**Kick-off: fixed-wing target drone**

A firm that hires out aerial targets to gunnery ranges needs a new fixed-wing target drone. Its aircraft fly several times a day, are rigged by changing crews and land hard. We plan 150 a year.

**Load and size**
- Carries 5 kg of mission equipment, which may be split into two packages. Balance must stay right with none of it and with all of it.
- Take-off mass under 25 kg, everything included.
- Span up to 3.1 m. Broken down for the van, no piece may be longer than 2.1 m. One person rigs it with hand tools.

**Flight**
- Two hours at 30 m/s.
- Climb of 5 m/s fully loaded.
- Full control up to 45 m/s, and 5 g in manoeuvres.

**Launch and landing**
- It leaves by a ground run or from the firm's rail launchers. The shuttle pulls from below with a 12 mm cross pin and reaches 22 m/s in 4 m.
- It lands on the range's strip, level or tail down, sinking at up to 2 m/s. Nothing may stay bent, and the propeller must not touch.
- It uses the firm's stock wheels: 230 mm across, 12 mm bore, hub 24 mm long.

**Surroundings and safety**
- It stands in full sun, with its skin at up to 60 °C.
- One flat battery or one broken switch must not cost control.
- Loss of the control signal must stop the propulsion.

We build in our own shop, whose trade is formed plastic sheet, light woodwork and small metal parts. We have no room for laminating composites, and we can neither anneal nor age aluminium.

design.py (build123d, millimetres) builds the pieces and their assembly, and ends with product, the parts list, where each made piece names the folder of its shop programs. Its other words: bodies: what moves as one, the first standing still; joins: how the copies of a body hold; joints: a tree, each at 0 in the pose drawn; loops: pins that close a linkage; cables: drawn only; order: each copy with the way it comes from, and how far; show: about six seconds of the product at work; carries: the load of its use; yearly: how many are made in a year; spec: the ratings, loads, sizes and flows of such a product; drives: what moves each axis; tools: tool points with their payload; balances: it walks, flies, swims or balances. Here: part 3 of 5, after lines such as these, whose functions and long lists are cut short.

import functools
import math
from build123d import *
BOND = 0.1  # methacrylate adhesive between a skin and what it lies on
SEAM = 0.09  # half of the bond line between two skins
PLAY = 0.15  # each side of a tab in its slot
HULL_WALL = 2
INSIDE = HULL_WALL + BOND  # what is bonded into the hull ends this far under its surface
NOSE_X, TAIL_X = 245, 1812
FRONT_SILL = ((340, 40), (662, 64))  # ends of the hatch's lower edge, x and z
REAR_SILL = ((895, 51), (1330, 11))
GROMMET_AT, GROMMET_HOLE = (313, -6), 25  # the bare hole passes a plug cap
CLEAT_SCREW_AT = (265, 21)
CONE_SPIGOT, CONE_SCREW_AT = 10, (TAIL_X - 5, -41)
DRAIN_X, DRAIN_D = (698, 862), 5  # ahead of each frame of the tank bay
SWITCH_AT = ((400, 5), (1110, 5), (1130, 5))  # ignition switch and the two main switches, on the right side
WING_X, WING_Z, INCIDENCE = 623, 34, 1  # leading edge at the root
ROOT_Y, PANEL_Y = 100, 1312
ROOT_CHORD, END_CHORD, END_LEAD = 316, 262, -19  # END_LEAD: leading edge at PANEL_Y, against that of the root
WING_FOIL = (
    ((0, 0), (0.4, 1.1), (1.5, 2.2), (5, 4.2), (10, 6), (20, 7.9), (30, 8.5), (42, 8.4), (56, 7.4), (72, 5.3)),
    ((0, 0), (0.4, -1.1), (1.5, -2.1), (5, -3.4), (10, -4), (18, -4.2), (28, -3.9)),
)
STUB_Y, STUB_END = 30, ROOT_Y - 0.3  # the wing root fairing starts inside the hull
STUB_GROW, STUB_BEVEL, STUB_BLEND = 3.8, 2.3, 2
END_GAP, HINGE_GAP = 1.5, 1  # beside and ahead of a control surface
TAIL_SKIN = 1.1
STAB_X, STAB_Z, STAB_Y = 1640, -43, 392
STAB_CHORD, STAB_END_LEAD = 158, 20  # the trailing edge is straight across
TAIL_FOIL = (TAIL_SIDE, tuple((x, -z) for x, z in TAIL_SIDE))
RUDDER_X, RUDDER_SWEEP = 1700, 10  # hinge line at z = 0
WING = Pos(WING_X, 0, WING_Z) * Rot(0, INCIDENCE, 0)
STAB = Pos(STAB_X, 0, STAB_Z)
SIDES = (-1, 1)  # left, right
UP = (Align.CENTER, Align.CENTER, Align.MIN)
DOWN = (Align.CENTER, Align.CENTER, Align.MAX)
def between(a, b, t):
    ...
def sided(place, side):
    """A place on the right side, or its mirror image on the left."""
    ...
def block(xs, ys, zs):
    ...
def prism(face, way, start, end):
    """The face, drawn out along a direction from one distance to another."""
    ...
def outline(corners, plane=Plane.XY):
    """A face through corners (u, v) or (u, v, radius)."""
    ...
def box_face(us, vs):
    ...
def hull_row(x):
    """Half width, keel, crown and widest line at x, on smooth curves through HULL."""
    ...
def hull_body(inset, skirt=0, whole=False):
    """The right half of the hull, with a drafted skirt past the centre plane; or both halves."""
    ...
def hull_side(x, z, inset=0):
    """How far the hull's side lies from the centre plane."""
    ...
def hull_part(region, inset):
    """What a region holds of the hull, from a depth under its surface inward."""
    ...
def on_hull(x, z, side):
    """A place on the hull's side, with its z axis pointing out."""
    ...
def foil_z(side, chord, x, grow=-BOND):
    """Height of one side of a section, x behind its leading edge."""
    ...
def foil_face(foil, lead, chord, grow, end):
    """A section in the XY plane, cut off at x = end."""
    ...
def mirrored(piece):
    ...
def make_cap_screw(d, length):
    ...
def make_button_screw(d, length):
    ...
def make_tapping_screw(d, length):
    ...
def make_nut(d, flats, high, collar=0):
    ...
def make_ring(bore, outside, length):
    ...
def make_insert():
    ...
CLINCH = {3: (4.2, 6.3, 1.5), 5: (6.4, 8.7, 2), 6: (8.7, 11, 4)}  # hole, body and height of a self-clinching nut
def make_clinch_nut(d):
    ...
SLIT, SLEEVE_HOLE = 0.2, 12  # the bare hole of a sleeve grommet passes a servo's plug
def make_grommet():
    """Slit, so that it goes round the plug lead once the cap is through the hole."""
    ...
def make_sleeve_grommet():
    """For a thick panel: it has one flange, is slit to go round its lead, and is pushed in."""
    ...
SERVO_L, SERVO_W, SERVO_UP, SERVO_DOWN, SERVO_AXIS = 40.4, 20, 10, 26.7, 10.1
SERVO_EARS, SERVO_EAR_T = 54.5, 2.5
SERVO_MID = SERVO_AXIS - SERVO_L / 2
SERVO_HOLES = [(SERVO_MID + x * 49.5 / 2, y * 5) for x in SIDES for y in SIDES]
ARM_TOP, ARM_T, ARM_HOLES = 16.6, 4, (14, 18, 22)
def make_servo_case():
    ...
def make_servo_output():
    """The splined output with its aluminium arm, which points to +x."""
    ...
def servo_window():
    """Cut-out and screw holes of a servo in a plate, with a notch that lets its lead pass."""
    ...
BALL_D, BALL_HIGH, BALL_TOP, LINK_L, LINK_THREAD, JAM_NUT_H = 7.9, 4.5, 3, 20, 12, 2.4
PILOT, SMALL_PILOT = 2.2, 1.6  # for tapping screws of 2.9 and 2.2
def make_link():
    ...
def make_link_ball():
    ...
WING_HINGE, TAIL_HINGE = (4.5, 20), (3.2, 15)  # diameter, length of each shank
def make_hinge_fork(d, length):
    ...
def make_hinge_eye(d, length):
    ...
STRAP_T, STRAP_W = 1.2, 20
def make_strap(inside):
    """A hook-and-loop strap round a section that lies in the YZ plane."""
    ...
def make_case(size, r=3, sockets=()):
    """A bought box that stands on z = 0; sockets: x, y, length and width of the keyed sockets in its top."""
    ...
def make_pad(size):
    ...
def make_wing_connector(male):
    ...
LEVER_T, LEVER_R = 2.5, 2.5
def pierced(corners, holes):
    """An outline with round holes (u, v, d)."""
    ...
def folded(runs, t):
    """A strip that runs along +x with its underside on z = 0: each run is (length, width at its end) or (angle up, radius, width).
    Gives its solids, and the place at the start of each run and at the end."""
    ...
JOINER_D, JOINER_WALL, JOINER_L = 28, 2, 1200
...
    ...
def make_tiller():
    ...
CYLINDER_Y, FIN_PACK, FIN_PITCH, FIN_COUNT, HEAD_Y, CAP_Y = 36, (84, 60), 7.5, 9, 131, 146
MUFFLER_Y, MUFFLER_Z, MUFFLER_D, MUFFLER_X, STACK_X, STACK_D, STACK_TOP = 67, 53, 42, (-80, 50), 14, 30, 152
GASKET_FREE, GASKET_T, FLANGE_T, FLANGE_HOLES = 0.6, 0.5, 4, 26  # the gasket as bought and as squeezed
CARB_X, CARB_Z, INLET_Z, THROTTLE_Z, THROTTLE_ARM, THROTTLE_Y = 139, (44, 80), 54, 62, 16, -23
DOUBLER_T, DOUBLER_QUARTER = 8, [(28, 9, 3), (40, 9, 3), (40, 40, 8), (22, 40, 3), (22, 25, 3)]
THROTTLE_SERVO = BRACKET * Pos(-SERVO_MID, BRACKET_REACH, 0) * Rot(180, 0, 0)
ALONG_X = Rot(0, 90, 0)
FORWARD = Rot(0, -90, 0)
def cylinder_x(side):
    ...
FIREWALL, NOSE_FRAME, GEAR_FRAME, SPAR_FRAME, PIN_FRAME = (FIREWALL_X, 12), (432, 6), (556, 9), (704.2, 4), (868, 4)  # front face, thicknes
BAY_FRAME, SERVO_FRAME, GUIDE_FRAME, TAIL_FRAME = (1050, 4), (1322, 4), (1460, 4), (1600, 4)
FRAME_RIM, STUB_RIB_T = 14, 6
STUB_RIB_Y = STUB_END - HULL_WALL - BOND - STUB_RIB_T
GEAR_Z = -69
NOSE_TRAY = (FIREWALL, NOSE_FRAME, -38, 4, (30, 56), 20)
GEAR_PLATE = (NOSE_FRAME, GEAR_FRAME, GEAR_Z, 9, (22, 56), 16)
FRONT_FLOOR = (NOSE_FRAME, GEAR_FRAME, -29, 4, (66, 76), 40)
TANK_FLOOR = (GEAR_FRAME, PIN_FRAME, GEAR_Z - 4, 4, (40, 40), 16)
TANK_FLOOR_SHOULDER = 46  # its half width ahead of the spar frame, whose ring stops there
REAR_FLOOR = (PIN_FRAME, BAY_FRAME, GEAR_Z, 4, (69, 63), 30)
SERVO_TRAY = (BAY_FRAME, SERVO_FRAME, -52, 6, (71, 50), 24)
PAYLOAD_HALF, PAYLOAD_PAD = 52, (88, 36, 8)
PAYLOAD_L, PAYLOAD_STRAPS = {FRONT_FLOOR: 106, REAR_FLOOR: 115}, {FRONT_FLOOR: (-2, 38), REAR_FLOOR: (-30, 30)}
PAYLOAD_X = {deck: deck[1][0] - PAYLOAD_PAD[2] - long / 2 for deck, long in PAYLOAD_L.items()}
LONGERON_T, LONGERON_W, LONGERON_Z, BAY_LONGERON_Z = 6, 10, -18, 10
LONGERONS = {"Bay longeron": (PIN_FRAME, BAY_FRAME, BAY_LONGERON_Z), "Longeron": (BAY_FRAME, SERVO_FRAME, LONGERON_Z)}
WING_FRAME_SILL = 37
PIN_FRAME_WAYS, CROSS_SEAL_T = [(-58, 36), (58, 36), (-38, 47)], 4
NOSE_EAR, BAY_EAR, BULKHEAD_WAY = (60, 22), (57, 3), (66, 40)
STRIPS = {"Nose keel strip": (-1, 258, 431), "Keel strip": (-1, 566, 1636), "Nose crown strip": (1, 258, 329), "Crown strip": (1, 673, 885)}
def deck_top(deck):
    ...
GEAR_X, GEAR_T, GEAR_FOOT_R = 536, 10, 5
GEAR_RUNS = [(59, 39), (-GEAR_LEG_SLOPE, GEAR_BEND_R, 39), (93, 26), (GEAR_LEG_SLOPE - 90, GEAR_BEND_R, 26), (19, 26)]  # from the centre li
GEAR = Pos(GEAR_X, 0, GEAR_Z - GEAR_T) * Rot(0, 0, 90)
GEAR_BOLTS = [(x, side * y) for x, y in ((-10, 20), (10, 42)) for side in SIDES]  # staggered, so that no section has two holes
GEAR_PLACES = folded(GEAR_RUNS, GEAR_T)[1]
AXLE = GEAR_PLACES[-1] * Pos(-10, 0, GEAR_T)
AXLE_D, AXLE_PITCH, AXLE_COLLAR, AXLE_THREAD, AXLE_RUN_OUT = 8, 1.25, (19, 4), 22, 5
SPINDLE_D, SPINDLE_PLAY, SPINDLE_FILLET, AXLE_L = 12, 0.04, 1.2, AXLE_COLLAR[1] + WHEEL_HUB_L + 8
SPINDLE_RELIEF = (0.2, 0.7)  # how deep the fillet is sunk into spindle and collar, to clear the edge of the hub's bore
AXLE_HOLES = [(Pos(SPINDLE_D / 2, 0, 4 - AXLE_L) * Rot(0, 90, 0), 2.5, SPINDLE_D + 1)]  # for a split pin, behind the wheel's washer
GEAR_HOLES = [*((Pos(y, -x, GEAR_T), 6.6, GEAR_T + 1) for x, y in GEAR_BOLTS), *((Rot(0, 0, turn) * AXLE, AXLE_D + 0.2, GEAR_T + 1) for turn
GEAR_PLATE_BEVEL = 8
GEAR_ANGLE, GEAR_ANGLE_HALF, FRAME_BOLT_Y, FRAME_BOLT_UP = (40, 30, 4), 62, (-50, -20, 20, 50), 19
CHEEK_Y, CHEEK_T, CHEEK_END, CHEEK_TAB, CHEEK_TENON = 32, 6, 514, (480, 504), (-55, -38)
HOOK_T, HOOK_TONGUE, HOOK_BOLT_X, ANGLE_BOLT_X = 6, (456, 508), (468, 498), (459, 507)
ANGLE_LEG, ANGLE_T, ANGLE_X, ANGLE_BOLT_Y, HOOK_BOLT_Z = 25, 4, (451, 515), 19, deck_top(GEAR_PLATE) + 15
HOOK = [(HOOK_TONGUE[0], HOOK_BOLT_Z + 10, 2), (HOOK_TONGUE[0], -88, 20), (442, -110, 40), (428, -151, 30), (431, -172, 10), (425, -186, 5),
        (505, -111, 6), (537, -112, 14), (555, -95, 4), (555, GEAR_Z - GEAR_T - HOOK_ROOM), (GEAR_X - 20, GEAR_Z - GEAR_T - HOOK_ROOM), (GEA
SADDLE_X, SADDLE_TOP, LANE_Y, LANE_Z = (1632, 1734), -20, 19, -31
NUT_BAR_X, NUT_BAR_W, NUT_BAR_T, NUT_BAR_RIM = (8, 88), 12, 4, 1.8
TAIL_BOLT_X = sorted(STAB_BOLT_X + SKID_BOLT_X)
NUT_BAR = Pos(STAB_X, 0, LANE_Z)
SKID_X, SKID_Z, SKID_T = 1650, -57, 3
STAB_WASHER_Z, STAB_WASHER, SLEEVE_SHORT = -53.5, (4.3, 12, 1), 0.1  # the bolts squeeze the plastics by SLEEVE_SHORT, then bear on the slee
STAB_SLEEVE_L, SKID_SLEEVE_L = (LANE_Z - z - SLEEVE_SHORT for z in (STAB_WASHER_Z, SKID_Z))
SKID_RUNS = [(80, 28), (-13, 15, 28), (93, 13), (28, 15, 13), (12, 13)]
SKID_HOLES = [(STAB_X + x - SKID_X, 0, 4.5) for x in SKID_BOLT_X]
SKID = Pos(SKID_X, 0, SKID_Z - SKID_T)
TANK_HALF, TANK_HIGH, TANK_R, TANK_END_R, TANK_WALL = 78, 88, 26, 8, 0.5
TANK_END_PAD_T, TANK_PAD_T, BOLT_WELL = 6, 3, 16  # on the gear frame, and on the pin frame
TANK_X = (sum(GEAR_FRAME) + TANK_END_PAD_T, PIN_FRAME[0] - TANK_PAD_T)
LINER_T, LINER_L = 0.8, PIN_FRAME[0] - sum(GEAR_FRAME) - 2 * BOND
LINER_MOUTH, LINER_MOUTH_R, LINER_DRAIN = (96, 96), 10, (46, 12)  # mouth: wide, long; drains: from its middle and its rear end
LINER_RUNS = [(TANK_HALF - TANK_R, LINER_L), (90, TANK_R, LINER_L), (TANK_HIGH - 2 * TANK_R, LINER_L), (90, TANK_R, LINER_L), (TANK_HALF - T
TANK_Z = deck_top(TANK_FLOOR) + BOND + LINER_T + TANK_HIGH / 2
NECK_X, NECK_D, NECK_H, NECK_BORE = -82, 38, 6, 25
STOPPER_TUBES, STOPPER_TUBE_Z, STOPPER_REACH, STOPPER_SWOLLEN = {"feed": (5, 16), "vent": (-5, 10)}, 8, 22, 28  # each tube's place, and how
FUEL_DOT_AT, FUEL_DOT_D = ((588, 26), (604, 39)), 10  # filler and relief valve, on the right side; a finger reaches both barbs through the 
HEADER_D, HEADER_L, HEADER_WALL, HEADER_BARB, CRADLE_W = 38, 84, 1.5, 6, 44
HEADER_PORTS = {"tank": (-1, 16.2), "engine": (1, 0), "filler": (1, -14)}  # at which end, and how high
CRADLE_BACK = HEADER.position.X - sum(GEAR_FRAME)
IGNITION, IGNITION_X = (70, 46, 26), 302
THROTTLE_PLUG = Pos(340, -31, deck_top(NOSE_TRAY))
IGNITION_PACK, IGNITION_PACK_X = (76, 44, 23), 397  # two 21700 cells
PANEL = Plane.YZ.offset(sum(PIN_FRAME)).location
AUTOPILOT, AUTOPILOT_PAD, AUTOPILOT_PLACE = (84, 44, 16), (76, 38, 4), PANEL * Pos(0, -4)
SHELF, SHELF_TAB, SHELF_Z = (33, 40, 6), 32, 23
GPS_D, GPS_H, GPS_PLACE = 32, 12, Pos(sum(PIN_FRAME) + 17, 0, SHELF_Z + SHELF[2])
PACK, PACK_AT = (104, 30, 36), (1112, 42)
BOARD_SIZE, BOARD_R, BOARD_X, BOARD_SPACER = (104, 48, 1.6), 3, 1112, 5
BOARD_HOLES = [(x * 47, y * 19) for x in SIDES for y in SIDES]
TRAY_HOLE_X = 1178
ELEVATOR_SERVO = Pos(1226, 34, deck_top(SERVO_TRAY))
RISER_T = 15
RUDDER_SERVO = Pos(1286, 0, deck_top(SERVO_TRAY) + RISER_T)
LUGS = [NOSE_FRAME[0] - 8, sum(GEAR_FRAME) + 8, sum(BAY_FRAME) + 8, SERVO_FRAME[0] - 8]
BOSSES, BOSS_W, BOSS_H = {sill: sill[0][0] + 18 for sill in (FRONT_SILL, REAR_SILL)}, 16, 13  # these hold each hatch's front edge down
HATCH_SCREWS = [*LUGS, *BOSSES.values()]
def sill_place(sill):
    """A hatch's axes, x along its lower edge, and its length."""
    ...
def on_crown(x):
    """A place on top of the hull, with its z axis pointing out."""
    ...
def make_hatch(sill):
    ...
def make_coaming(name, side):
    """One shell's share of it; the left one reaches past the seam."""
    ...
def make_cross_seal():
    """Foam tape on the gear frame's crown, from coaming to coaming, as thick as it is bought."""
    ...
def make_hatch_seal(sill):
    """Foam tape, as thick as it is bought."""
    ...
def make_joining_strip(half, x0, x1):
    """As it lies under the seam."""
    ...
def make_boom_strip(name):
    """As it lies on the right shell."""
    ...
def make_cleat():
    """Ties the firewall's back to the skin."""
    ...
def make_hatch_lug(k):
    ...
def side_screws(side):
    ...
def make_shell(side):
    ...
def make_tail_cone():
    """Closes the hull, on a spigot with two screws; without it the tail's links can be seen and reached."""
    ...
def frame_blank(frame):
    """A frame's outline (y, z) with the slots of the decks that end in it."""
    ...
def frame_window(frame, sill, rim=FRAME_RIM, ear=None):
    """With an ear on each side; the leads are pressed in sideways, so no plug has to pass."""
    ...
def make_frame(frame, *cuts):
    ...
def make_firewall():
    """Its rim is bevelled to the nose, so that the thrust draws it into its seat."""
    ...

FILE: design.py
def make_nose_frame():
    open_below = rounded_box((-GEAR_PLATE[5] - PLAY, GEAR_PLATE[5] + PLAY), (-99, GEAR_Z + 2), 0.1)
    mortises = [Pos(side * CHEEK_Y, sum(CHEEK_TENON) / 2) * Rectangle(CHEEK_T + 2 * PLAY, CHEEK_TENON[1] - CHEEK_TENON[0] + 2 * PLAY) for side in SIDES]
    return make_frame(NOSE_FRAME, frame_window(NOSE_FRAME, -17, ear=NOSE_EAR), open_below, *mortises)


GEAR_FRAME_HOLES = [(Plane.YZ.offset(GEAR_FRAME[0]).location.inverse() * place * Pos(0, 0, -HULL_WALL - BOND), PILOT, 12) for side in SIDES for place in side_screws(side)]


def gear_frame_blank():
    bolts = [(y, deck_top(GEAR_PLATE) + FRAME_BOLT_UP) for y in FRAME_BOLT_Y]
    return make_frame(GEAR_FRAME, *round_holes(SLEEVE_HOLE, [(side * BULKHEAD_WAY[0], BULKHEAD_WAY[1]) for side in SIDES]), *round_holes(5.2, bolts))


def make_gear_frame():
    return drilled(gear_frame_blank(), GEAR_FRAME_HOLES)


def tank_section(gap):
    return rounded_box((-TANK_HALF, TANK_HALF), (TANK_Z - TANK_HIGH / 2, TANK_Z + TANK_HIGH / 2), TANK_R, gap)


def make_wing_frame(frame, ears, *cuts):
    """It reaches out to both stub ribs, between two heights over the wing's chord."""
    chord_z = WING_Z - (frame[0] - WING_X) * math.tan(math.radians(INCIDENCE))
    with BuildPart() as piece:
        with BuildSketch():
            add(frame_blank(frame))
            add(box_face((-100, 100), [chord_z + z for z in ears]))
            Rectangle(2 * (STUB_RIB_Y - PLAY), 300, mode=Mode.INTERSECT)
            for cut in cuts:
                add(cut, mode=Mode.SUBTRACT)
        extrude(amount=frame[1])
    return piece.part


def make_spar_frame():
    """A ring round the tank's liner and its floor."""
    floor = Pos(0, TANK_FLOOR[2] - PLAY) * box_face([side * (TANK_FLOOR[4][1] + PLAY) for side in SIDES], (0, 20))
    return make_wing_frame(SPAR_FRAME, (-1, 11), tank_section(LINER_T + BOND), floor, frame_window(SPAR_FRAME, WING_FRAME_SILL, FRAME_RIM - 4))


def make_pin_frame():
    """Closes the tank's bay; its ears fill the wing root fairings."""
    ears = [foil_z(side, ROOT_CHORD, sum(PIN_FRAME) - WING_X, STUB_GROW - INSIDE) for side in WING_FOIL[::-1]]
    slot = Pos(0, SHELF_Z + SHELF[2] / 2) * Rectangle(SHELF_TAB + 2 * PLAY, SHELF[2] + 2 * PLAY)
    return make_wing_frame(PIN_FRAME, ears, slot, *round_holes(SLEEVE_HOLE, PIN_FRAME_WAYS))

def make_bay_frame():
    return make_frame(BAY_FRAME, frame_window(BAY_FRAME, -20, ear=BAY_EAR))


def make_servo_frame():
    return make_frame(SERVO_FRAME, frame_window(SERVO_FRAME, -38))


def make_tail_frame():
    return make_frame(TAIL_FRAME, frame_window(TAIL_FRAME, -50, 8))


def make_stub_rib():
    with BuildPart() as rib:
        with BuildSketch():
            add(foil_face(WING_FOIL, 0, ROOT_CHORD, 0.2, ROOT_CHORD - 14))
            add(root_holes(), mode=Mode.SUBTRACT)
        extrude(amount=STUB_RIB_T)
    return rib.part


def make_deck(deck, *cuts, wider=()):
    """A deck (x, y) with a tab in the frame at each end; wider: faces that are added to it."""
    ahead, behind, _, t, (front, rear), tab = deck
    x0, x1 = sum(ahead), behind[0]
    reach = [min(frame[1], 9) for frame in (ahead, behind)]
    side = [(x0 - reach[0], tab), (x0, tab), (x0, front), (x1, rear), (x1, tab), (x1 + reach[1], tab)]
    with BuildPart() as piece:
        with BuildSketch():
            add([both_ways(side), *wider])
            for cut in cuts:
                add(cut, mode=Mode.SUBTRACT)
        extrude(amount=t)
    return piece.part


def both_ways(side):
    """A face from the corners of its right side."""
    return outline(side + [(c[0], -c[1], *c[2:]) for c in side[::-1]])


def wall_line(x0, x1, zs):
    """Points along the right wall, for a board that lies between two heights."""
    return [(x, min(hull_side(x, z, INSIDE) for z in zs)) for x in (between(x0, x1, k / 6) for k in range(7))]


def between_lines(one, other):
    with BuildSketch() as band:
        with BuildLine():
            Spline(*one)
            Spline(*other)
            Line(one[0], other[0])
            Line(one[-1], other[-1])
        make_face()
    return band.sketch


def wall_to_wall(deck, *zs):
    wall = wall_line(sum(deck[0]), deck[1][0], zs)
    return between_lines([(x, -y) for x, y in wall], wall)


def round_holes(d, places):
    return [Pos(*at) * Circle(d / 2) for at in places]


def strap_slots(place, half):
    """For a strap round something that is twice half wide and lies along the place's x."""
    return [place * Pos(0, side * (half + 2.4)) * Rectangle(STRAP_W + 2, 5) for side in SIDES]


IGNITION_PLACE = Pos(IGNITION_X, 0, deck_top(NOSE_TRAY))
IGNITION_PACK_PLACE = Pos(IGNITION_PACK_X, 0, deck_top(NOSE_TRAY)) * Rot(0, 0, 90)
PACK_PLACES = [Pos(PACK_AT[0], side * PACK_AT[1], deck_top(SERVO_TRAY)) for side in SIDES]
PAD_T = 3


def flat(place):
    return Pos(0, 0, -place.position.Z) * place


def make_nose_tray():
    ear, x = DOUBLER_QUARTER[-1][0] - 0.5, sum(FIREWALL)
    notches = [box_face((x, x + DOUBLER_T + 2), (side * ear, side * 50)) for side in SIDES]
    return make_deck(NOSE_TRAY, *notches, *strap_slots(flat(IGNITION_PLACE), IGNITION[1] / 2), *strap_slots(flat(IGNITION_PACK_PLACE), IGNITION_PACK[1] / 2))


def gear_plate_blank():
    slots = [Pos(sum(xs) / 2, y) * Rectangle(xs[1] - xs[0] + 2 * PLAY, t + 2 * PLAY) for xs, y, t in ((HOOK_TONGUE, 0, HOOK_T), *((CHEEK_TAB, side * CHEEK_Y, CHEEK_T) for side in SIDES))]
    holes = round_holes(6.6, [(GEAR_X + x, y) for x, y in GEAR_BOLTS]) + round_holes(5.5, [(x, side * ANGLE_BOLT_Y) for x in ANGLE_BOLT_X for side in SIDES])
    return make_deck(GEAR_PLATE, *slots, *holes, wider=[wall_to_wall(GEAR_PLATE, GEAR_Z + GEAR_PLATE_BEVEL)])


def make_gear_plate():
    """Its sides are bevelled from below, to lie on the shells."""
    blank = gear_plate_blank()
    with BuildPart() as plate:
        add(blank)
        add(level(GEAR_PLATE).inverse() * hull_body(INSIDE, whole=True), mode=Mode.INTERSECT)
    return plate.part


def make_gear_cheek():
    """Stands on the gear plate (x, z), with a tenon in the nose frame and a tab in the plate; it slopes down under the payload's straps."""
    (x0, x1), (z0, z1), front, foot, top = CHEEK_TAB, CHEEK_TENON, sum(NOSE_FRAME), deck_top(GEAR_PLATE), FRONT_FLOOR[2]
    corners = [(NOSE_FRAME[0], z0), (front, z0), (front, foot), (x0, foot), (x0, GEAR_Z), (x1, GEAR_Z), (x1, foot), (CHEEK_END, foot), (CHEEK_END, foot + 10, 4),
               (x0, top), (front, top), (front, z1), (NOSE_FRAME[0], z1)]
    with BuildPart() as cheek:
        extrude(outline(corners), CHEEK_T / 2, both=True)
    return cheek.part


GEAR_ANGLE_PLACE = Pos(GEAR_FRAME[0], 0, deck_top(GEAR_PLATE)) * Rot(0, 0, 90)
GEAR_NUTS = [Pos(y, GEAR_FRAME[0] - GEAR_X - x, GEAR_ANGLE[2]) for x, y in GEAR_BOLTS]
FRAME_NUTS = [Pos(y, GEAR_ANGLE[2], FRAME_BOLT_UP) * Rot(-90, 0, 0) for y in FRAME_BOLT_Y]
GEAR_ANGLE_HOLES = [(place, CLINCH[d][0], 5) for d, places in ((6, GEAR_NUTS), (5, FRAME_NUTS)) for place in places]


def make_angle(size, half, holes):
    """Along x, with its corner on the axis."""
    wide, high, t = size
    with BuildPart() as angle:
        with BuildSketch(Plane.YZ):
            Polygon((0, 0), (wide, 0), (wide, t), (t, t), (t, high), (0, high), align=None)
        extrude(amount=half, both=True)
    return drilled(angle.part, holes)


def make_payload_floor(deck):
    """With slots for the two straps of a payload; the front one reaches from wall to wall."""
    x0, x1 = sum(deck[0]), deck[1][0]
    slots = [slot for x in PAYLOAD_STRAPS[deck] for slot in strap_slots(Pos(PAYLOAD_X[deck] + x, 0), PAYLOAD_HALF)]
    return make_deck(deck, *slots, Pos((x0 + x1) / 2, 0) * SlotOverall(70, 44), wider=[wall_to_wall(deck, deck[2], deck_top(deck))] if deck == FRONT_FLOOR else [])


def make_tank_floor():
    return make_deck(TANK_FLOOR, wider=[both_ways([(sum(GEAR_FRAME), TANK_FLOOR_SHOULDER), (SPAR_FRAME[0], TANK_FLOOR_SHOULDER)])])


def make_shelf():
    """Holds the satellite receiver up under the top skin."""
    side = [(-PIN_FRAME[1], SHELF_TAB / 2), (0, SHELF_TAB / 2), (0, SHELF[1] / 2), (SHELF[0], SHELF[1] / 2, 8)]
    with BuildPart() as shelf:
        extrude(both_ways(side), SHELF[2], dir=(0, 0, 1))
    return shelf.part


def make_longeron(name):
    """Keeps the wall from buckling beside the rear hatch, and carries the leads."""
    ahead, behind, z = LONGERONS[name]
    edge = wall_line(sum(ahead) + BOND, behind[0] - BOND, (z, z + LONGERON_T))
    with BuildPart() as longeron:
        extrude(between_lines(edge, [(x, y - LONGERON_W) for x, y in edge]), LONGERON_T / 2, both=True)
    return longeron.part


def make_servo_tray():
    servos = [sided(ELEVATOR_SERVO, side) for side in SIDES]
    return make_deck(SERVO_TRAY, *(flat(place) * servo_window() for place in servos), flat(RUDDER_SERVO) * Pos(SERVO_MID + 3, 0) * Rectangle(SERVO_L + 6.5, SERVO_W + 0.5),
                     *(slot for place in PACK_PLACES for slot in strap_slots(flat(place), PACK[1] / 2)), *round_holes(PILOT, [(BOARD_X + x, y) for x, y in BOARD_HOLES]), *round_holes(20, [(TRAY_HOLE_X, 0)]))


def make_riser():
    """Lifts the rudder's servo over the elevators' rods."""
    with BuildPart() as riser:
        with BuildSketch():
            with Locations((SERVO_MID, 0)):
                RectangleRounded(64, 33, 4)
            add(servo_window(), mode=Mode.SUBTRACT)
        extrude(amount=-RISER_T)
    return riser.part


def case_strap(size, deck):
    return make_strap(rounded_box((-size[1] / 2, size[1] / 2), (-deck[3], PAD_T + size[2]), 0.05))


def make_payload_strap():
    """Closed over the empty floor."""
    return make_strap(rounded_box((-PAYLOAD_HALF, PAYLOAD_HALF), (-FRONT_FLOOR[3], 0), 0.05))


def make_board():
    with BuildPart() as board:
        with BuildSketch():
            RectangleRounded(*BOARD_SIZE[:2], BOARD_R)
            with Locations(*BOARD_HOLES):
                Circle(1.6, mode=Mode.SUBTRACT)
        extrude(amount=BOARD_SIZE[2])
    return board.part


def make_gps():
    with BuildPart() as gps:
        Cylinder(GPS_D / 2, GPS_H, align=UP)
        fillet(gps.edges().sort_by(Axis.Z)[-1], 5)
    return gps.part


def make_tank():
    """As it lies when full; its neck is a stiff collar for the stopper."""
    def body(wall):
        with BuildPart() as solid:
            with BuildSketch(Plane.YZ):
                RectangleRounded(2 * (TANK_HALF - wall), TANK_HIGH - 2 * wall, TANK_R - wall)
            extrude(amount=(TANK_X[1] - TANK_X[0]) / 2 - wall, both=True)
            fillet(solid.edges().group_by(Axis.X)[0] + solid.edges().group_by(Axis.X)[-1], TANK_END_R - wall)
        return solid.part

    outside, room = body(0), body(TANK_WALL)
    with BuildPart() as tank:
        add(outside)
        add(room, mode=Mode.SUBTRACT)
        with Locations((NECK_X, 0, TANK_HIGH / 2 + NECK_H)):
            Cylinder(NECK_D / 2, NECK_H, align=DOWN)
            Hole(NECK_BORE / 2, NECK_H + 2 * TANK_WALL)
    return tank.part


LINER_HOLES = [(side * LINER_DRAIN[0], LINER_DRAIN[1] - LINER_L / 2, DRAIN_D) for side in SIDES]


def make_tank_liner():
    """Sheet, bent hot into a tube whose seam is welded; its y runs forward, to the mouth in its roof."""
    half = folded(LINER_RUNS, LINER_T)[0]
    with BuildPart() as liner:
        add([*half, *(Rot(0, 0, 180) * solid for solid in half)])
        with BuildSketch(Plane.XY.offset(TANK_HIGH)):
            with Locations((0, LINER_L / 2)):
                RectangleRounded(LINER_MOUTH[0], 2 * LINER_MOUTH[1], LINER_MOUTH_R)
        extrude(amount=5, mode=Mode.SUBTRACT)
        for x, y, d in LINER_HOLES:
            with Locations((x, y, LINER_T)):
                Hole(d / 2, LINER_T)
    return liner.part


def make_tank_pad(t, *wells):
    with BuildPart() as pad:
        with BuildSketch():
            add(tank_section(-1))
            for well in wells:
                add(well, mode=Mode.SUBTRACT)
        extrude(amount=t)
    return pad.part


def make_tank_end_pad():
    """Keeps the bladder off the frame bolts' heads."""
    return make_tank_pad(TANK_END_PAD_T, *round_holes(BOLT_WELL, [(y, deck_top(GEAR_PLATE) + FRAME_BOLT_UP) for y in FRAME_BOLT_Y]))


def make_stopper():
    """A rubber bung, as its screw swells it in the neck, with two brass tubes."""
    with BuildPart() as stopper:
        Cylinder(STOPPER_SWOLLEN / 2, 10, align=DOWN)
        chamfer(stopper.edges().sort_by(Axis.Z)[0], 2)
        Cylinder(16, 3, align=UP)
        with Locations((8, 0, 3)):
            Cylinder(3, 2.4, align=UP)
        for y, deep in STOPPER_TUBES.values():
            with Locations((0, y, -deep)):
                Cylinder(2, deep + STOPPER_TUBE_Z + 2.5, align=UP)
            with Locations(Pos(0, y, STOPPER_TUBE_Z) * FORWARD):
                Cylinder(1.9, STOPPER_REACH, align=UP)
                Cylinder(1.3, STOPPER_REACH, align=UP, mode=Mode.SUBTRACT)
            with Locations((0, y, -deep)):
                Cylinder(1.4, deep + STOPPER_TUBE_Z + 1.5, align=UP, mode=Mode.SUBTRACT)
    return stopper.part


def make_fuel_dot(nipple=0):
    """The relief valve has a nipple outside, for an overflow hose while it is filled; its ball and spring are left out"""
    with BuildPart() as dot:
        Cylinder(7.5, 1.5, align=UP)
        if nipple:
            Cylinder(2, 1.5 + nipple, align=UP)
        Cylinder(FUEL_DOT_D / 2, 8, align=DOWN)
        Cylinder(2, 16, align=DOWN)
        Hole(1.2)
    return dot.part


def make_filler_plug():
    with BuildPart() as plug:
        Cylinder(4, 3, align=UP)
        fillet(plug.edges().sort_by(Axis.Z)[-1], 1)
        Cylinder(1.35, 8, align=DOWN)
    return plug.part


def make_pickup():
    """Along z, with a barb for 3 mm hose below."""
    with BuildPart() as pickup:
        Cylinder(6, 14)
        chamfer(pickup.edges().filter_by(GeomType.CIRCLE), 2)
        Cylinder(2, 13, align=DOWN)
        Hole(1.2)
    return pickup.part


def make_header_tank():
    """Along x, with three barbs for 3 mm hose; the engine's leads on to a felt filter in the middle."""
    room, bore = HEADER_L / 2 - 3, 1.2
    ports = [Pos(0, 0, z) * (ALONG_X if end > 0 else FORWARD) for end, z in HEADER_PORTS.values()]
    with BuildPart() as header:
        with Locations(ALONG_X):
            Cylinder(HEADER_D / 2, HEADER_L)
            fillet(header.edges().filter_by(GeomType.CIRCLE), 5)
        with Locations(*ports):
            Cylinder(2, HEADER_L / 2 + HEADER_BARB, align=UP)
        with Locations(ALONG_X):
            Cylinder(HEADER_D / 2 - HEADER_WALL, 2 * room, mode=Mode.SUBTRACT)
            Cylinder(2, room, align=UP)
            Cylinder(4, 12)
            Cylinder(bore, 12, mode=Mode.SUBTRACT)
        with Locations(*ports):
            Cylinder(bore, HEADER_L, align=UP, mode=Mode.SUBTRACT)
    return header.part


def make_header_cradle():
    """Its back lies on the gear frame, with a channel for the strap."""
    with BuildPart() as cradle:
        add(block((-CRADLE_W / 2, CRADLE_W / 2), (9, CRADLE_BACK), (-HEADER_D / 2, HEADER_D / 2)))
        with Locations(ALONG_X):
            Hole(HEADER_D / 2)
        with Locations((0, CRADLE_BACK, 0)):
            Box(STRAP_W + 2, 2 * (STRAP_T + 0.6), HEADER_D, mode=Mode.SUBTRACT)
    return cradle.part


def make_header_strap():
    r, back = HEADER_D / 2 + 0.05, CRADLE_BACK - STRAP_T - 0.55
    return make_strap(outline([(-r, -r, r - 0.1), (back, -r, 0.05), (back, r, 0.05), (-r, r, r - 0.1)]))


def make_gear_bow():
    with BuildPart() as leg:
        add(folded(GEAR_RUNS, GEAR_T)[0])
        fillet(leg.edges().filter_by(Axis.X).group_by(Axis.Z)[0], GEAR_FOOT_R)
    with BuildPart() as bow:
        add([leg.part, Rot(0, 0, 180) * leg.part])
    return drilled(bow.part, GEAR_HOLES)


def axle_profile():
    """From the spindle's tip to that of the M8 end, which goes through the foot."""
    r, spindle, (collar, high) = AXLE_D / 2, (SPINDLE_D - SPINDLE_PLAY) / 2, AXLE_COLLAR
    neck, floor = spindle - SPINDLE_RELIEF[0], SPINDLE_RELIEF[1] - high
    return [(0, -AXLE_L), (spindle - 0.8, -AXLE_L), (spindle, 0.8 - AXLE_L), (spindle, -high - 1), (neck, -high - 0.8), (neck, floor, SPINDLE_FILLET), (neck + 1.5, floor), (neck + 1.5, -high), (collar / 2, -high), (collar / 2, 0), (r, 0), (r, AXLE_THREAD - 0.9), (r - 0.9, AXLE_THREAD), (0, AXLE_THREAD)]


def make_axle():
    with BuildPart() as axle:
        revolve(outline(axle_profile(), Plane.XZ), Axis.Z)
    return drilled(axle.part, AXLE_HOLES)


def make_hook():
    """The 12 mm cross pin of the launcher's shuttle pulls forward in its throat, and leaves it aft when the shuttle stops."""
    with BuildPart() as hook:
        extrude(pierced(HOOK, [(x, HOOK_BOLT_Z, 5.5) for x in HOOK_BOLT_X]), HOOK_T, dir=(0, 0, 1))
    return hook.part


ANGLE_MID = sum(ANGLE_X) / 2


def angle_holes():
    return [*((Pos(x - ANGLE_MID, ANGLE_BOLT_Y - HOOK_T / 2, ANGLE_T), 5.5, 5) for x in ANGLE_BOLT_X),
            *((Pos(x - ANGLE_MID, ANGLE_T, HOOK_BOLT_Z - deck_top(GEAR_PLATE)) * Rot(-90, 0, 0), 5.5, 5) for x in HOOK_BOLT_X)]


def make_hook_angle():
    return make_angle((ANGLE_LEG, ANGLE_LEG, ANGLE_T), (ANGLE_X[1] - ANGLE_X[0]) / 2, angle_holes())


def stab_room(gap):
    return STAB * prism(Plane.XZ * foil_face(TAIL_FOIL, 0, STAB_CHORD, TAIL_SKIN + gap, STAB_CHORD - 20), (0, 1, 0), -50, 50)


def make_saddle():
    """Bonded into the hull: the tailplane is bolted up against it, and the elevators' rods run over it."""
    with BuildPart() as saddle:
        add(hull_part(block(SADDLE_X, (-50, 50), (STAB_Z + 0.5, SADDLE_TOP)), INSIDE))
        add(block((1600, 1800), (-LANE_Y - 4, LANE_Y + 4), (LANE_Z, 0)), mode=Mode.SUBTRACT)
        with BuildSketch(Plane(NUT_BAR)):
            add(nut_bar_outline(2 * PLAY + NUT_BAR_RIM))
            add(nut_bar_outline(2 * PLAY), mode=Mode.SUBTRACT)
        extrude(amount=NUT_BAR_RIM)
        add(stab_room(0.05), mode=Mode.SUBTRACT)
        with Locations(*[(STAB_X + x, 0, 0) for x in TAIL_BOLT_X]):
            Hole(TAIL_SLEEVE_D / 2 + BOND)
    return saddle.part


def nut_bar_outline(grow=0):
    return rounded_box(NUT_BAR_X, (-NUT_BAR_W / 2, NUT_BAR_W / 2), 4, grow)


def make_nut_bar():
    """Lies between the elevators' rods, tapped M4."""
    with BuildPart() as bar:
        extrude(nut_bar_outline(), NUT_BAR_T, dir=(0, 0, 1))
        with Locations(*[(x, 0, NUT_BAR_T) for x in TAIL_BOLT_X]):
            Hole(2)
    return bar.part


def tail_sleeve_profile(length):
    r, bore, lead_in = TAIL_SLEEVE_D / 2, TAIL_SLEEVE_BORE / 2, 0.4
    return [(bore, 0), (r - lead_in, 0), (r, lead_in), (r, length - lead_in), (r - lead_in, length), (bore, length)]


def make_tail_sleeve(length):
    return make_turned(tail_sleeve_profile(length))


def make_skid_shoe():
    """Clamps the tailplane and carries the belly's line under it; the heads of the tailplane's bolts are sunk in the skid's seat."""
    long, wide = SKID_RUNS[0]
    with BuildPart() as shoe:
        add(hull_part(block((STAB_X, STAB_X + ELEVATOR_X - 8), (-50, 50), (-90, STAB_Z - 2)), 0))
        add(block((SKID_X, SKID_X + long), (-wide / 2, wide / 2), (SKID_Z, STAB_Z - 2)))
        add(stab_room(0.05), mode=Mode.SUBTRACT)
        add(block((SKID_X - 1, 1800), [side * (wide / 2 + 0.3) for side in SIDES], (-90, SKID_Z)), mode=Mode.SUBTRACT)
        with Locations(*[(STAB_X + x, 0, 0) for x in TAIL_BOLT_X]):
            Hole(TAIL_SLEEVE_D / 2 + PLAY)
        with Locations(*[(STAB_X + x, 0, STAB_WASHER_Z) for x in STAB_BOLT_X]):
            Cylinder(STAB_WASHER[1] / 2 + 0.5, 10, align=DOWN, mode=Mode.SUBTRACT)
    return shoe.part


def make_skid():
    with BuildPart() as skid:
        add(folded(SKID_RUNS, SKID_T)[0])
        for x, y, d in SKID_HOLES:
            with Locations((x, y, SKID_T)):
                Hole(d / 2, SKID_T)
    return skid.part


# ================================================================ linkages
# Each: the servo, its arm's angle and hole, and the seat of the ball on the horn or lever (z points away from it)
def blade_seat(ball):
    return Pos(ball[0], -LEVER_R, ball[1]) * Rot(-90, 0, 0)


LINKAGES = {
    **{f"{name} aileron": (WING * sided(BAY * AILERON_SERVO, side), 90 * side, ARM_HOLES[2], WING * sided(BAY * HORN * blade_seat(HORN_BALL), side)) for name, side in zip(("left", "right"), SIDES)},
    **{f"{name} elevator": (sided(ELEVATOR_SERVO, side), -90 * side, ARM_HOLES[0], sided(ELEVATOR * LEVER * blade_seat(LEVER_BALL), side)) for name, side in zip(("left", "right"), SIDES)},
    "rudder": (RUDDER_SERVO, 90, ARM_HOLES[0], RUDDER * TILLER * Pos(*TILLER_BALL, LEVER_T)),
    "throttle": (THROTTLE_SERVO, 0, ARM_HOLES[1], Pos(CARB_X, THROTTLE_Y, THROTTLE_Z - THROTTLE_ARM) * Rot(90, 0, 0)),
}
SERVOS = [servo for servo, *_ in LINKAGES.values()]
ARMS = [servo * Rot(0, 0, angle) for servo, angle, *_ in LINKAGES.values()]
SEATS = [(arm * Pos(hole, 0, ARM_TOP), seat) for arm, (_, _, hole, seat) in zip(ARMS, LINKAGES.values())]
BALLS = [[seat * Pos(0, 0, BALL_HIGH) for seat in pair] for pair in SEATS]
ELEVATOR_BALL_Z = BALLS[3][1].position.Z
ROD_TUBE_D, ROD_TUBE_WALL, ROD_TIP_PLUG, ROD_TIP_COLLAR, ROD_TIP_THREAD, ROD_TIP_SHOWS = 6, 1, 12, 2, 13, 5


def link_place(ball, other):
    """On a ball, with its shank toward the other."""
    along, up = (other.position - ball.position).normalized(), Plane(ball).z_dir
    return Plane(ball.position, along, up - along * up.dot(along)).location


LINKS = [[link_place(a, b), link_place(b, a)] for a, b in BALLS]


def rod_length(k):
    return (BALLS[k][0].position - BALLS[k][1].position).length


def tube_length(k):
    return round(rod_length(k) - 2 * (LINK_L + ROD_TIP_SHOWS + ROD_TIP_COLLAR))


def on_rod(k, end, from_middle):
    """A place on a rod, so far from its middle toward that end, with z pointing at the end."""
    return LINKS[k][end] * Pos(rod_length(k) / 2 - from_middle, 0, 0) * FORWARD


def rod_tip_profile():
    """A plug that is bonded into the tube, a collar, and an M3 stud."""
    plug, top = (ROD_TUBE_D - 2 * ROD_TUBE_WALL - 0.3) / 2, ROD_TIP_COLLAR + ROD_TIP_THREAD
    return [(0, -ROD_TIP_PLUG), (plug - 0.4, -ROD_TIP_PLUG), (plug, 0.4 - ROD_TIP_PLUG), (plug, 0), (ROD_TUBE_D / 2, 0), (ROD_TUBE_D / 2, ROD_TIP_COLLAR), (1.5, ROD_TIP_COLLAR), (1.5, top - 0.4), (1.1, top), (0, top)]


def make_rod_tip():
    return make_turned(rod_tip_profile())


def make_rod_tube(k):
    return make_ring(ROD_TUBE_D - 2 * ROD_TUBE_WALL, ROD_TUBE_D, tube_length(k))


# Foam on a frame steadies the tail's rods at their middle, which lifts their first mode from 50 Hz to above the engine's 133
TAIL_RODS, GUIDE_HOLE, GUIDE_PAD, GUIDE_PAD_Z = (2, 3, 4), 11, (60, 42, 10), -18


def rod_crossings(x):
    """y and z of the tail's rods."""
    ends = [[ball.position for ball in BALLS[k]] for k in TAIL_RODS]
    return [[round(v, 1) for v in between(a, b, (x - a.X) / (b.X - a.X))][1:] for a, b in ends]


def make_guide_frame():
    return make_frame(GUIDE_FRAME, *round_holes(GUIDE_HOLE, rod_crossings(GUIDE_FRAME[0])), Pos(0, -51) * SlotOverall(50, 18))


def make_rod_guide():
    with BuildPart() as guide:
        with Locations((0, GUIDE_PAD_Z)):
            add(make_pad(GUIDE_PAD))
        with Locations(*map(tuple, rod_crossings(sum(GUIDE_FRAME) + GUIDE_PAD[2] / 2))):
            Hole(ROD_TUBE_D / 2 + 0.1)
    return guide.part


# ================================================================ standing on feet and skid
def parked():
    foot = (GEAR * GEAR_PLACES[-1]).position + Vector(GEAR_RUNS[-1][1] / 2 - GEAR_FOOT_R, 0, GEAR_FOOT_R)
    heel_r = SKID_RUNS[3][1] + SKID_T
    heel = (SKID * folded(SKID_RUNS, SKID_T)[1][3] * Pos(0, 0, heel_r)).position
    run, rise = heel.X - foot.X, heel.Z - foot.Z
    pitch = math.atan2(rise, run) - math.asin((heel_r - GEAR_FOOT_R) / math.hypot(run, rise))
    return Pos(0, 0, foot.X * math.sin(pitch) - foot.Z * math.cos(pitch) + GEAR_FOOT_R) * Rot(0, math.degrees(pitch), 0)


PARKED = parked()


def copies(piece, *places):
    return [PARKED * place * piece for place in places]


def both(place, frame=Location()):
    return [frame * sided(place, side) for side in SIDES]


def across(frame):
    return Plane.YZ.offset(frame[0]).location


def level(deck):
    return Pos(0, 0, deck[2])


def ribs(k):
    return [WING * rib_place(*RIBS[k], side) for side in SIDES]


HERE, OVER, LIFT = Location(), Rot(180, 0, 0), Pos(0, 0, PAD_T)
LEFT_BAY = WING * sided(BAY, -1)
AILERON_PINS = [place for side in SIDES for y in AILERON_HINGES for place in [WING * sided(AILERON * Pos(0, y, 0), side)]]
TAIL_PINS = [*(ELEVATOR * Pos(0, side * y, 0) for side in SIDES for y in ELEVATOR_HINGES), *(RUDDER * Pos(0, 0, h) * Rot(90, 0, 0) for h in RUDDER_HINGES)]
MUFFLERS = [Pos(cylinder_x(side), side * MUFFLER_Y, FIN_PACK[1] / 2 + GASKET_T) for side in SIDES]
ANGLES = [Pos(ANGLE_MID, side * HOOK_T / 2, deck_top(GEAR_PLATE)) * Rot(0, 0, 90 - 90 * side) for side in SIDES]
AXLES = [GEAR * Rot(0, 0, 90 - 90 * side) * AXLE for side in SIDES]
SWITCHES = [on_hull(*at, 1) for at in SWITCH_AT]
FUEL_DOTS = [on_hull(*at, 1) * Pos(0, 0, 0.05) for at in FUEL_DOT_AT]
GROMMETS = [on_hull(*GROMMET_AT, side) for side in SIDES]
CLEAT_SCREWS = [on_hull(*CLEAT_SCREW_AT, side) * Pos(0, 0, 0.1) for side in SIDES]
CONE_SCREWS = [on_hull(*CONE_SCREW_AT, side) for side in SIDES]
FRAME_BOLTS = [Pos(sum(GEAR_FRAME), y, deck_top(GEAR_PLATE) + FRAME_BOLT_UP) * ALONG_X for y in FRAME_BOLT_Y]
TANGS = [WING * Pos(TANG_AT[0], side * WING_BOLT_Y, TANG_AT[1] - TANG_T / 2) * Rot(0, 0, 90 - 90 * side) for side in SIDES]
WING_BOLTS = [tang * Pos(0, 0, -SEAT_BUSH_L) * OVER for tang in TANGS]
PITOT = WING * under_wing(*PITOT_AT) * Pos(0, 0, PITOT_BED)
AUTOPILOT_BASE = AUTOPILOT_PLACE * Pos(0, 0, AUTOPILOT_PAD[2])
ANGLE_BOLTS = [Pos(x, side * ANGLE_BOLT_Y, GEAR_Z) * OVER for side in SIDES for x in ANGLE_BOLT_X]
STAB_BOLTS = [Pos(STAB_X + x, 0, STAB_WASHER_Z) * OVER for x in STAB_BOLT_X]
ENDS = [(k, end) for k in range(6) for end in (0, 1)]
STUD_L = 60

if __name__ == "__main__":
    assembly = Compound(children=[
        *copies(make_shell(-1), HERE),  # Left shell
        *copies(make_shell(1), HERE),  # Right shell

        *copies(make_hatch(FRONT_SILL), sill_place(FRONT_SILL)[0]),  # Front hatch
        *copies(make_hatch(REAR_SILL), sill_place(REAR_SILL)[0]),  # Rear hatch
        *copies(make_coaming("front coaming", -1), HERE),  # Left front coaming
        *copies(make_coaming("front coaming", 1), HERE),  # Right front coaming
        *copies(make_coaming("bay coaming", -1), HERE),  # Left bay coaming
        *copies(make_coaming("bay coaming", 1), HERE),  # Right bay coaming
        *copies(make_coaming("rear coaming", -1), HERE),  # Left rear coaming
        *copies(make_coaming("rear coaming", 1), HERE),  # Right rear coaming
        *copies(make_hatch_seal(FRONT_SILL), HERE),  # Front hatch seal
        *copies(make_hatch_seal(REAR_SILL), HERE),  # Rear hatch seal
        *copies(make_cross_seal(), HERE),  # Bulkhead seal
        *copies(make_joining_strip(*STRIPS["Nose keel strip"]), HERE),  # Nose keel strip
        *copies(make_joining_strip(*STRIPS["Keel strip"]), HERE),  # Keel strip
        *copies(make_joining_strip(*STRIPS["Nose crown strip"]), HERE),  # Nose crown strip
        *copies(make_joining_strip(*STRIPS["Crown strip"]), HERE),  # Crown strip
        *copies(mirrored(make_boom_strip("upper boom strip")), HERE),  # Left upper boom strip
        *copies(make_boom_strip("upper boom strip"), HERE),  # Right upper boom strip
        *copies(mirrored(make_boom_strip("lower boom strip")), HERE),  # Left lower boom strip
        *copies(make_boom_strip("lower boom strip"), HERE),  # Right lower boom strip
        *copies(make_tail_cone(), Pos(TAIL_X + SEAM, 0, 0)),  # Tail cone
        *copies(make_tapping_screw(2.2, 6.5), *CONE_SCREWS),  # Tail cone screw
        *copies(make_firewall(), across(FIREWALL)),  # Firewall
        *copies(mirrored(make_cleat()), HERE),  # Left firewall cleat
        *copies(make_cleat(), HERE),  # Right firewall cleat
        *copies(make_tapping_screw(2.9, 9.5), *CLEAT_SCREWS),  # Cleat screw
        *copies(make_nose_frame(), across(NOSE_FRAME)),  # Nose frame
        *copies(make_gear_frame(), across(GEAR_FRAME)),  # Gear frame
        *copies(make_sleeve_grommet(), *[Pos(GEAR_FRAME[0], side * BULKHEAD_WAY[0], BULKHEAD_WAY[1]) * FORWARD for side in SIDES], *[PANEL * Pos(*at) for at in PIN_FRAME_WAYS]),  # Frame grommet
        *copies(make_spar_frame(), across(SPAR_FRAME)),  # Spar frame
        *copies(make_pin_frame(), across(PIN_FRAME)),  # Pin frame
        *copies(make_bay_frame(), across(BAY_FRAME)),  # Bay frame
        *copies(make_servo_frame(), across(SERVO_FRAME)),  # Servo frame
        *copies(make_guide_frame(), across(GUIDE_FRAME)),  # Guide frame
        *copies(make_rod_guide(), Plane.YZ.offset(sum(GUIDE_FRAME)).location),  # Rod guide
        *copies(make_tail_frame(), across(TAIL_FRAME)),  # Tail frame
        *copies(make_nose_tray(), level(NOSE_TRAY)),  # Nose tray
        *copies(make_gear_plate(), level(GEAR_PLATE)),  # Gear plate
        *copies(make_gear_cheek(), *[Plane.XZ.offset(-side * CHEEK_Y).location for side in SIDES]),  # Gear cheek
        *copies(make_payload_floor(FRONT_FLOOR), level(FRONT_FLOOR)),  # Front payload floor
        *copies(make_payload_floor(REAR_FLOOR), level(REAR_FLOOR)),  # Rear payload floor
        *copies(make_tank_floor(), level(TANK_FLOOR)),  # Tank floor
        *copies(make_shelf(), Pos(sum(PIN_FRAME), 0, SHELF_Z)),  # Receiver shelf
        *copies(make_longeron("Bay longeron"), *[Pos(0, 0, BAY_LONGERON_Z + LONGERON_T / 2) * turn for turn in (OVER, HERE)]),  # Bay longeron
        *copies(make_longeron("Longeron"), *[Pos(0, 0, LONGERON_Z + LONGERON_T / 2) * turn for turn in (OVER, HERE)]),  # Longeron
        *copies(make_payload_strap(), *[Pos(middle + x, 0, deck_top(deck)) for deck, middle in PAYLOAD_X.items() for x in PAYLOAD_STRAPS[deck]]),  # Payload strap
        *copies(make_pad(PAYLOAD_PAD), *[Plane((deck[1][0], 0, deck_top(deck) + 2 + PAYLOAD_PAD[1] / 2), (0, 1, 0), (-1, 0, 0)).location for deck in PAYLOAD_X]),  # Payload pad
        *copies(make_servo_tray(), level(SERVO_TRAY)),  # Servo tray
        *copies(make_riser(), RUDDER_SERVO),  # Servo riser
        *copies(make_stub_rib(), *[WING * rib_place(STUB_RIB_Y, STUB_RIB_T, side) for side in SIDES]),  # Stub rib
        *copies(make_wing_tang(), *TANGS),  # Wing tang
        *copies(make_ring(SLEEVE_BORE, SLEEVE_D, 2 * STUB_END), WING * at_root(JOINER_AT, -STUB_END, 1)),  # Centre sleeve
        *copies(make_hatch_lug(0), Pos(LUGS[0], 0, hull_row(LUGS[0])[2])),  # Nose lug
        *copies(make_hatch_lug(1), Pos(LUGS[1], 0, hull_row(LUGS[1])[2])),  # Gear frame lug
        *copies(make_hatch_lug(2), Pos(LUGS[2], 0, hull_row(LUGS[2])[2])),  # Bay lug
        *copies(make_hatch_lug(3), Pos(LUGS[3], 0, hull_row(LUGS[3])[2])),  # Servo frame lug
        *copies(make_insert(), *[on_crown(x) * Pos(0, 0, -HULL_WALL - 0.4) for x in LUGS], *[on_crown(x) * Pos(0, 0, -HULL_WALL - 0.4) for x in BOSSES.values()]),  # Insert
        *copies(make_button_screw(4, 8), *map(on_crown, HATCH_SCREWS)),  # Hatch screw
        *copies(make_tapping_screw(2.9, 13), *[place for side in SIDES for place in side_screws(side)]),  # Side screw
        *copies(make_grommet(), *GROMMETS),  # Grommet

        *copies(make_gear_bow(), GEAR),  # Gear bow
        *copies(make_button_screw(6, 30), *[Pos(GEAR_X + x, y, GEAR_Z - GEAR_T) * OVER for x, y in GEAR_BOLTS]),  # Gear bolt
        *copies(make_angle(GEAR_ANGLE, GEAR_ANGLE_HALF, GEAR_ANGLE_HOLES), GEAR_ANGLE_PLACE),  # Gear angle
        *copies(make_clinch_nut(6), *[GEAR_ANGLE_PLACE * place for place in GEAR_NUTS]),  # Gear nut
        *copies(make_clinch_nut(5), *[GEAR_ANGLE_PLACE * place for place in FRAME_NUTS]),  # Frame nut
        *copies(make_ring(5.3, 15, 1), *FRAME_BOLTS),  # Frame washer
        *copies(make_button_screw(5, 20), *[place * Pos(0, 0, 1) for place in FRAME_BOLTS]),  # Frame bolt
        *copies(make_axle(), *[axle * OVER for axle in AXLES]),  # Axle
        *copies(make_nut(8, 13, 6.8, 2.4), *[axle * Pos(0, 0, -GEAR_T) * OVER for axle in AXLES]),  # Axle nut
        *copies(make_hook(), Plane.XZ.offset(-HOOK_T / 2).location),  # Launcher hook
        *copies(make_hook_angle(), *ANGLES),  # Hook angle
        *copies(make_ring(5.3, 15, 1), *ANGLE_BOLTS),  # Hook washer
        *copies(make_button_screw(5, 22), *[place * Pos(0, 0, 1) for place in ANGLE_BOLTS], *[Pos(x, -HOOK_T / 2 - ANGLE_T, HOOK_BOLT_Z) * Rot(90, 0, 0) for x in HOOK_BOLT_X]),  # Hook bolt
        *copies(make_nut(5, 8, 4.7, 1.5), *[Pos(x, side * ANGLE_BOLT_Y, deck_top(GEAR_PLATE) + ANGLE_T) for side in SIDES for x in ANGLE_BOLT_X], *[Pos(x, HOOK_T / 2 + ANGLE_T, HOOK_BOLT_Z) * Rot(-90, 0, 0) for x in HOOK_BOLT_X]),  # Hook nut

        *copies(mirrored(make_wing_skin(1)), WING),  # Left upper wing skin
        *copies(make_lower_wing_skin(-1), WING),  # Left lower wing skin
        *copies(make_wing_skin(1), WING),  # Right upper wing skin
        *copies(make_lower_wing_skin(1), WING),  # Right lower wing skin
        *copies(mirrored(make_wing_tip()), WING * Pos(0, -SEAM, 0)),  # Left wing tip
        *copies(make_wing_tip(), WING * Pos(0, SEAM, 0)),  # Right wing tip
        *copies(make_rib(0), *ribs(0)),  # Root rib
        *copies(make_rib(1), *ribs(1)),  # Rib B
        *copies(make_rib(2), *ribs(2)),  # Rib C
        *copies(make_rib(3), *ribs(3)),  # Rib D
        *copies(make_rib(4), *ribs(4)),  # Rib E
        *copies(make_rib(5), *ribs(5)),  # Rib F
        *copies(make_rib(6), *ribs(6)),  # Rib G
        *copies(make_rib(7), *ribs(7)),  # End rib
        *copies(make_spar_cap(), *both(cap_place(-1)[0], WING), *both(cap_place(1)[0], WING)),  # Spar cap
        *copies(make_spar_web(), *[WING * web_place(side) for side in SIDES]),  # Spar web
        *copies(make_nose_stringer(), *both(nose_stringer_place()[0], WING)),  # Nose stringer
        *copies(make_stringer(0), *[WING * web_place(side, STRINGERS[0][0], STRINGER_T) for side in SIDES]),  # Front stringer
        *copies(make_stringer(1), *[WING * web_place(side, STRINGERS[1][0], STRINGER_T) for side in SIDES]),  # Middle stringer
        *copies(make_stringer(2), *[WING * web_place(side, STRINGERS[2][0], STRINGER_T) for side in SIDES]),  # Rear stringer
        *copies(make_strip(LEADING_SECTION, LEADING_ENDS), *both(LEADING, WING)),  # Leading edge
        *copies(make_strip(TRAILING_SECTION, TRAILING_ENDS), *both(TRAILING, WING)),  # Trailing edge
        *copies(make_sleeve_web(), *[WING * sided(place, side) for side in SIDES for place in SLEEVE_WEBS]),  # Sleeve web
        *copies(make_wing_sleeve(), *both(at_root(JOINER_AT, ROOT_Y, 1), WING)),  # Wing sleeve
        *copies(make_ring(JOINER_D - 2 * JOINER_WALL, JOINER_D, JOINER_L), WING * at_root(JOINER_AT, -JOINER_L / 2, 1)),  # Joiner
        *copies(make_incidence_pin(), *both(at_root(PIN_AT, sum(RIBS[0]), -1), WING)),  # Incidence pin
        *copies(make_bolt_seat(), *[WING * rib_place(sum(RIBS[0]), SEAT_L, side) for side in SIDES]),  # Bolt seat
        *copies(make_ring(6.4, WING_BOLT_WAY, SEAT_BUSH_L), *[tang * OVER for tang in TANGS]),  # Seat bush
        *copies(make_button_screw(6, 16), *WING_BOLTS),  # Wing bolt
        *copies(make_pitot(), PITOT),  # Pitot mast
        *copies(make_wing_connector(True), *both(at_root(PLUG_AT, ROOT_Y, 1), WING)),  # Wing plug
        *copies(make_wing_connector(False), *both(at_root(PLUG_AT, STUB_END, 1), WING)),  # Wing socket
        *copies(mirrored(make_aileron_spar()), WING * sided(AILERON, -1)),  # Left aileron spar
        *copies(make_aileron_spar(), WING * AILERON),  # Right aileron spar
        *copies(mirrored(make_aileron()), WING * sided(AILERON, -1)),  # Left aileron
        *copies(make_aileron(), WING * AILERON),  # Right aileron
        *copies(make_hinge_fork(*WING_HINGE), *AILERON_PINS),  # Aileron hinge fork
        *copies(make_hinge_eye(*WING_HINGE), *AILERON_PINS),  # Aileron hinge eye
        *copies(mirrored(make_horn()), WING * sided(BAY * HORN, -1)),  # Left horn
        *copies(make_horn(), WING * BAY * HORN),  # Right horn
        *copies(make_tapping_screw(2.9, 9.5), *[WING * sided(BAY * HORN * Pos(*at, LEVER_T), side) for side in SIDES for at in HORN_SCREWS]),  # Horn screw
        *copies(make_servo_ledge(), *[WING * ledge_place(side) for side in SIDES]),  # Servo ledge
        *copies(mirrored(make_servo_cover()), LEFT_BAY),  # Left servo cover
        *copies(make_servo_cover(), WING * BAY),  # Right servo cover
        *copies(make_tapping_screw(2.2, 9.5), *[WING * sided(BAY * Pos(*at) * OVER, side) for side in SIDES for at in COVER_SCREWS]),  # Cover screw

        *copies(make_stab_skin(), STAB * OVER, STAB),  # Tailplane skin
        *copies(make_stab_tip(), STAB * OVER * Pos(0, SEAM, 0), STAB * Pos(0, SEAM, 0)),  # Tailplane tip
        *copies(make_stab_block(), STAB),  # Tailplane block
        *copies(make_stab_rib(0), *[STAB * rib_place(*STAB_RIBS[0], side) for side in SIDES]),  # Tailplane rib
        *copies(make_stab_rib(1), *[STAB * rib_place(*STAB_RIBS[1], side) for side in SIDES]),  # Tailplane end rib
        *copies(make_strip(STAB_NOSE_SECTION, STAB_NOSE_ENDS), *[STAB * turn * Rot(0, 0, -STAB_SWEEP) for turn in (OVER, HERE)]),  # Tailplane nose
        *copies(make_ring(STAB_TUBE_BORE, STAB_TUBE_D, 2 * sum(STAB_RIBS[-1])), STAB * at_root((STAB_TUBE_X, 0), -sum(STAB_RIBS[-1]), 1)),  # Tailplane tube
        *copies(make_stab_spar(), ELEVATOR),  # Elevator spar
        *copies(mirrored(make_elevator()), ELEVATOR),  # Left elevator
        *copies(make_elevator(), ELEVATOR),  # Right elevator
        *copies(mirrored(make_elevator_lever()), sided(ELEVATOR * LEVER, -1)),  # Left elevator lever
        *copies(make_elevator_lever(), ELEVATOR * LEVER),  # Right elevator lever
        *copies(make_tapping_screw(2.2, 9.5), *[sided(ELEVATOR * LEVER * Pos(*at) * OVER, side) for side in SIDES for at in LEVER_SCREWS]),  # Lever screw
        *copies(make_hinge_fork(*TAIL_HINGE), *TAIL_PINS),  # Tail hinge fork
        *copies(make_hinge_eye(*TAIL_HINGE), *TAIL_PINS),  # Tail hinge eye
        *copies(make_saddle(), HERE),  # Tail saddle
        *copies(make_nut_bar(), NUT_BAR),  # Nut bar
        *copies(make_tail_sleeve(STAB_SLEEVE_L), *[NUT_BAR * Pos(x, 0, -STAB_SLEEVE_L) for x in STAB_BOLT_X]),  # Tailplane sleeve
        *copies(make_tail_sleeve(SKID_SLEEVE_L), *[NUT_BAR * Pos(x, 0, -SKID_SLEEVE_L) for x in SKID_BOLT_X]),  # Skid sleeve
        *copies(make_skid_shoe(), HERE),  # Skid shoe
        *copies(make_skid(), SKID),  # Tail skid
        *copies(make_ring(*STAB_WASHER), *STAB_BOLTS),  # Tailplane washer
        *copies(make_button_screw(4, 30), *[place * Pos(0, 0, STAB_WASHER[2]) for place in STAB_BOLTS]),  # Tailplane bolt
        *copies(make_button_screw(4, 35), *[Pos(STAB_X + x, 0, SKID_Z - SKID_T) * OVER for x in SKID_BOLT_X]),  # Skid bolt
        *copies(make_fin_post(), RUDDER * Plane.YZ.offset(-HINGE_GAP - FIN_POST_T).location),  # Fin post
        *copies(make_fin_rib(0), Pos(0, 0, FIN_RIB_Z[0])),  # Fin rib
        *copies(make_fin_rib(1), Pos(0, 0, FIN_RIB_Z[1])),  # Fin top rib
        *copies(make_strip(FIN_NOSE_SECTION, FIN_NOSE_ENDS), FIN_NOSE),  # Fin nose
        *copies(make_rudder(), Pos(RUDDER_X, 0, 0)),  # Rudder
        *copies(make_tiller(), RUDDER * TILLER),  # Tiller

        *copies(make_servo_case(), *SERVOS),  # Servo case
        *copies(make_servo_output(), *ARMS),  # Servo output
        *copies(make_tapping_screw(2.9, 9.5), *[servo * Pos(*at, SERVO_EAR_T) for servo in SERVOS[:5] for at in SERVO_HOLES]),  # Servo screw
        *copies(make_button_screw(3, 10), *[THROTTLE_SERVO * Pos(*at, -LEVER_T) * OVER for at in SERVO_HOLES]),  # Throttle servo screw
        *copies(make_nut(3, 5.5, 2.4, 1.6), *[THROTTLE_SERVO * Pos(*at, SERVO_EAR_T) * Rot(0, 0, 30) for at in SERVO_HOLES]),  # Throttle servo nut
        *copies(make_case(SERVO_PLUG, 2), *both(BAY * Pos(*SERVO_PLUG_AT), WING), THROTTLE_PLUG),  # Servo plug
        *copies(make_link(), *[LINKS[k][end] for k, end in ENDS[:-1]]),  # Link
        *copies(make_link_ball(), *[BALLS[k][end] for k, end in ENDS[:-1]]),  # Link ball
        *copies(make_link(), LINKS[5][1]),  # Carburettor link
        *copies(make_link_ball(), BALLS[5][1]),  # Carburettor link ball
        *copies(make_nut(3, 5.5, JAM_NUT_H), *[LINKS[k][end] * Pos(LINK_L, 0, 0) * ALONG_X for k, end in ENDS]),  # Jam nut
        *copies(make_cap_screw(3, 12), *[ball * Pos(0, 0, BALL_TOP) for ball in [*(pair[0] for pair in BALLS), BALLS[5][1]]]),  # Arm screw
        *copies(make_button_screw(3, 12), *[pair[1] * Pos(0, 0, BALL_TOP) for pair in BALLS[:5]]),  # Ball screw
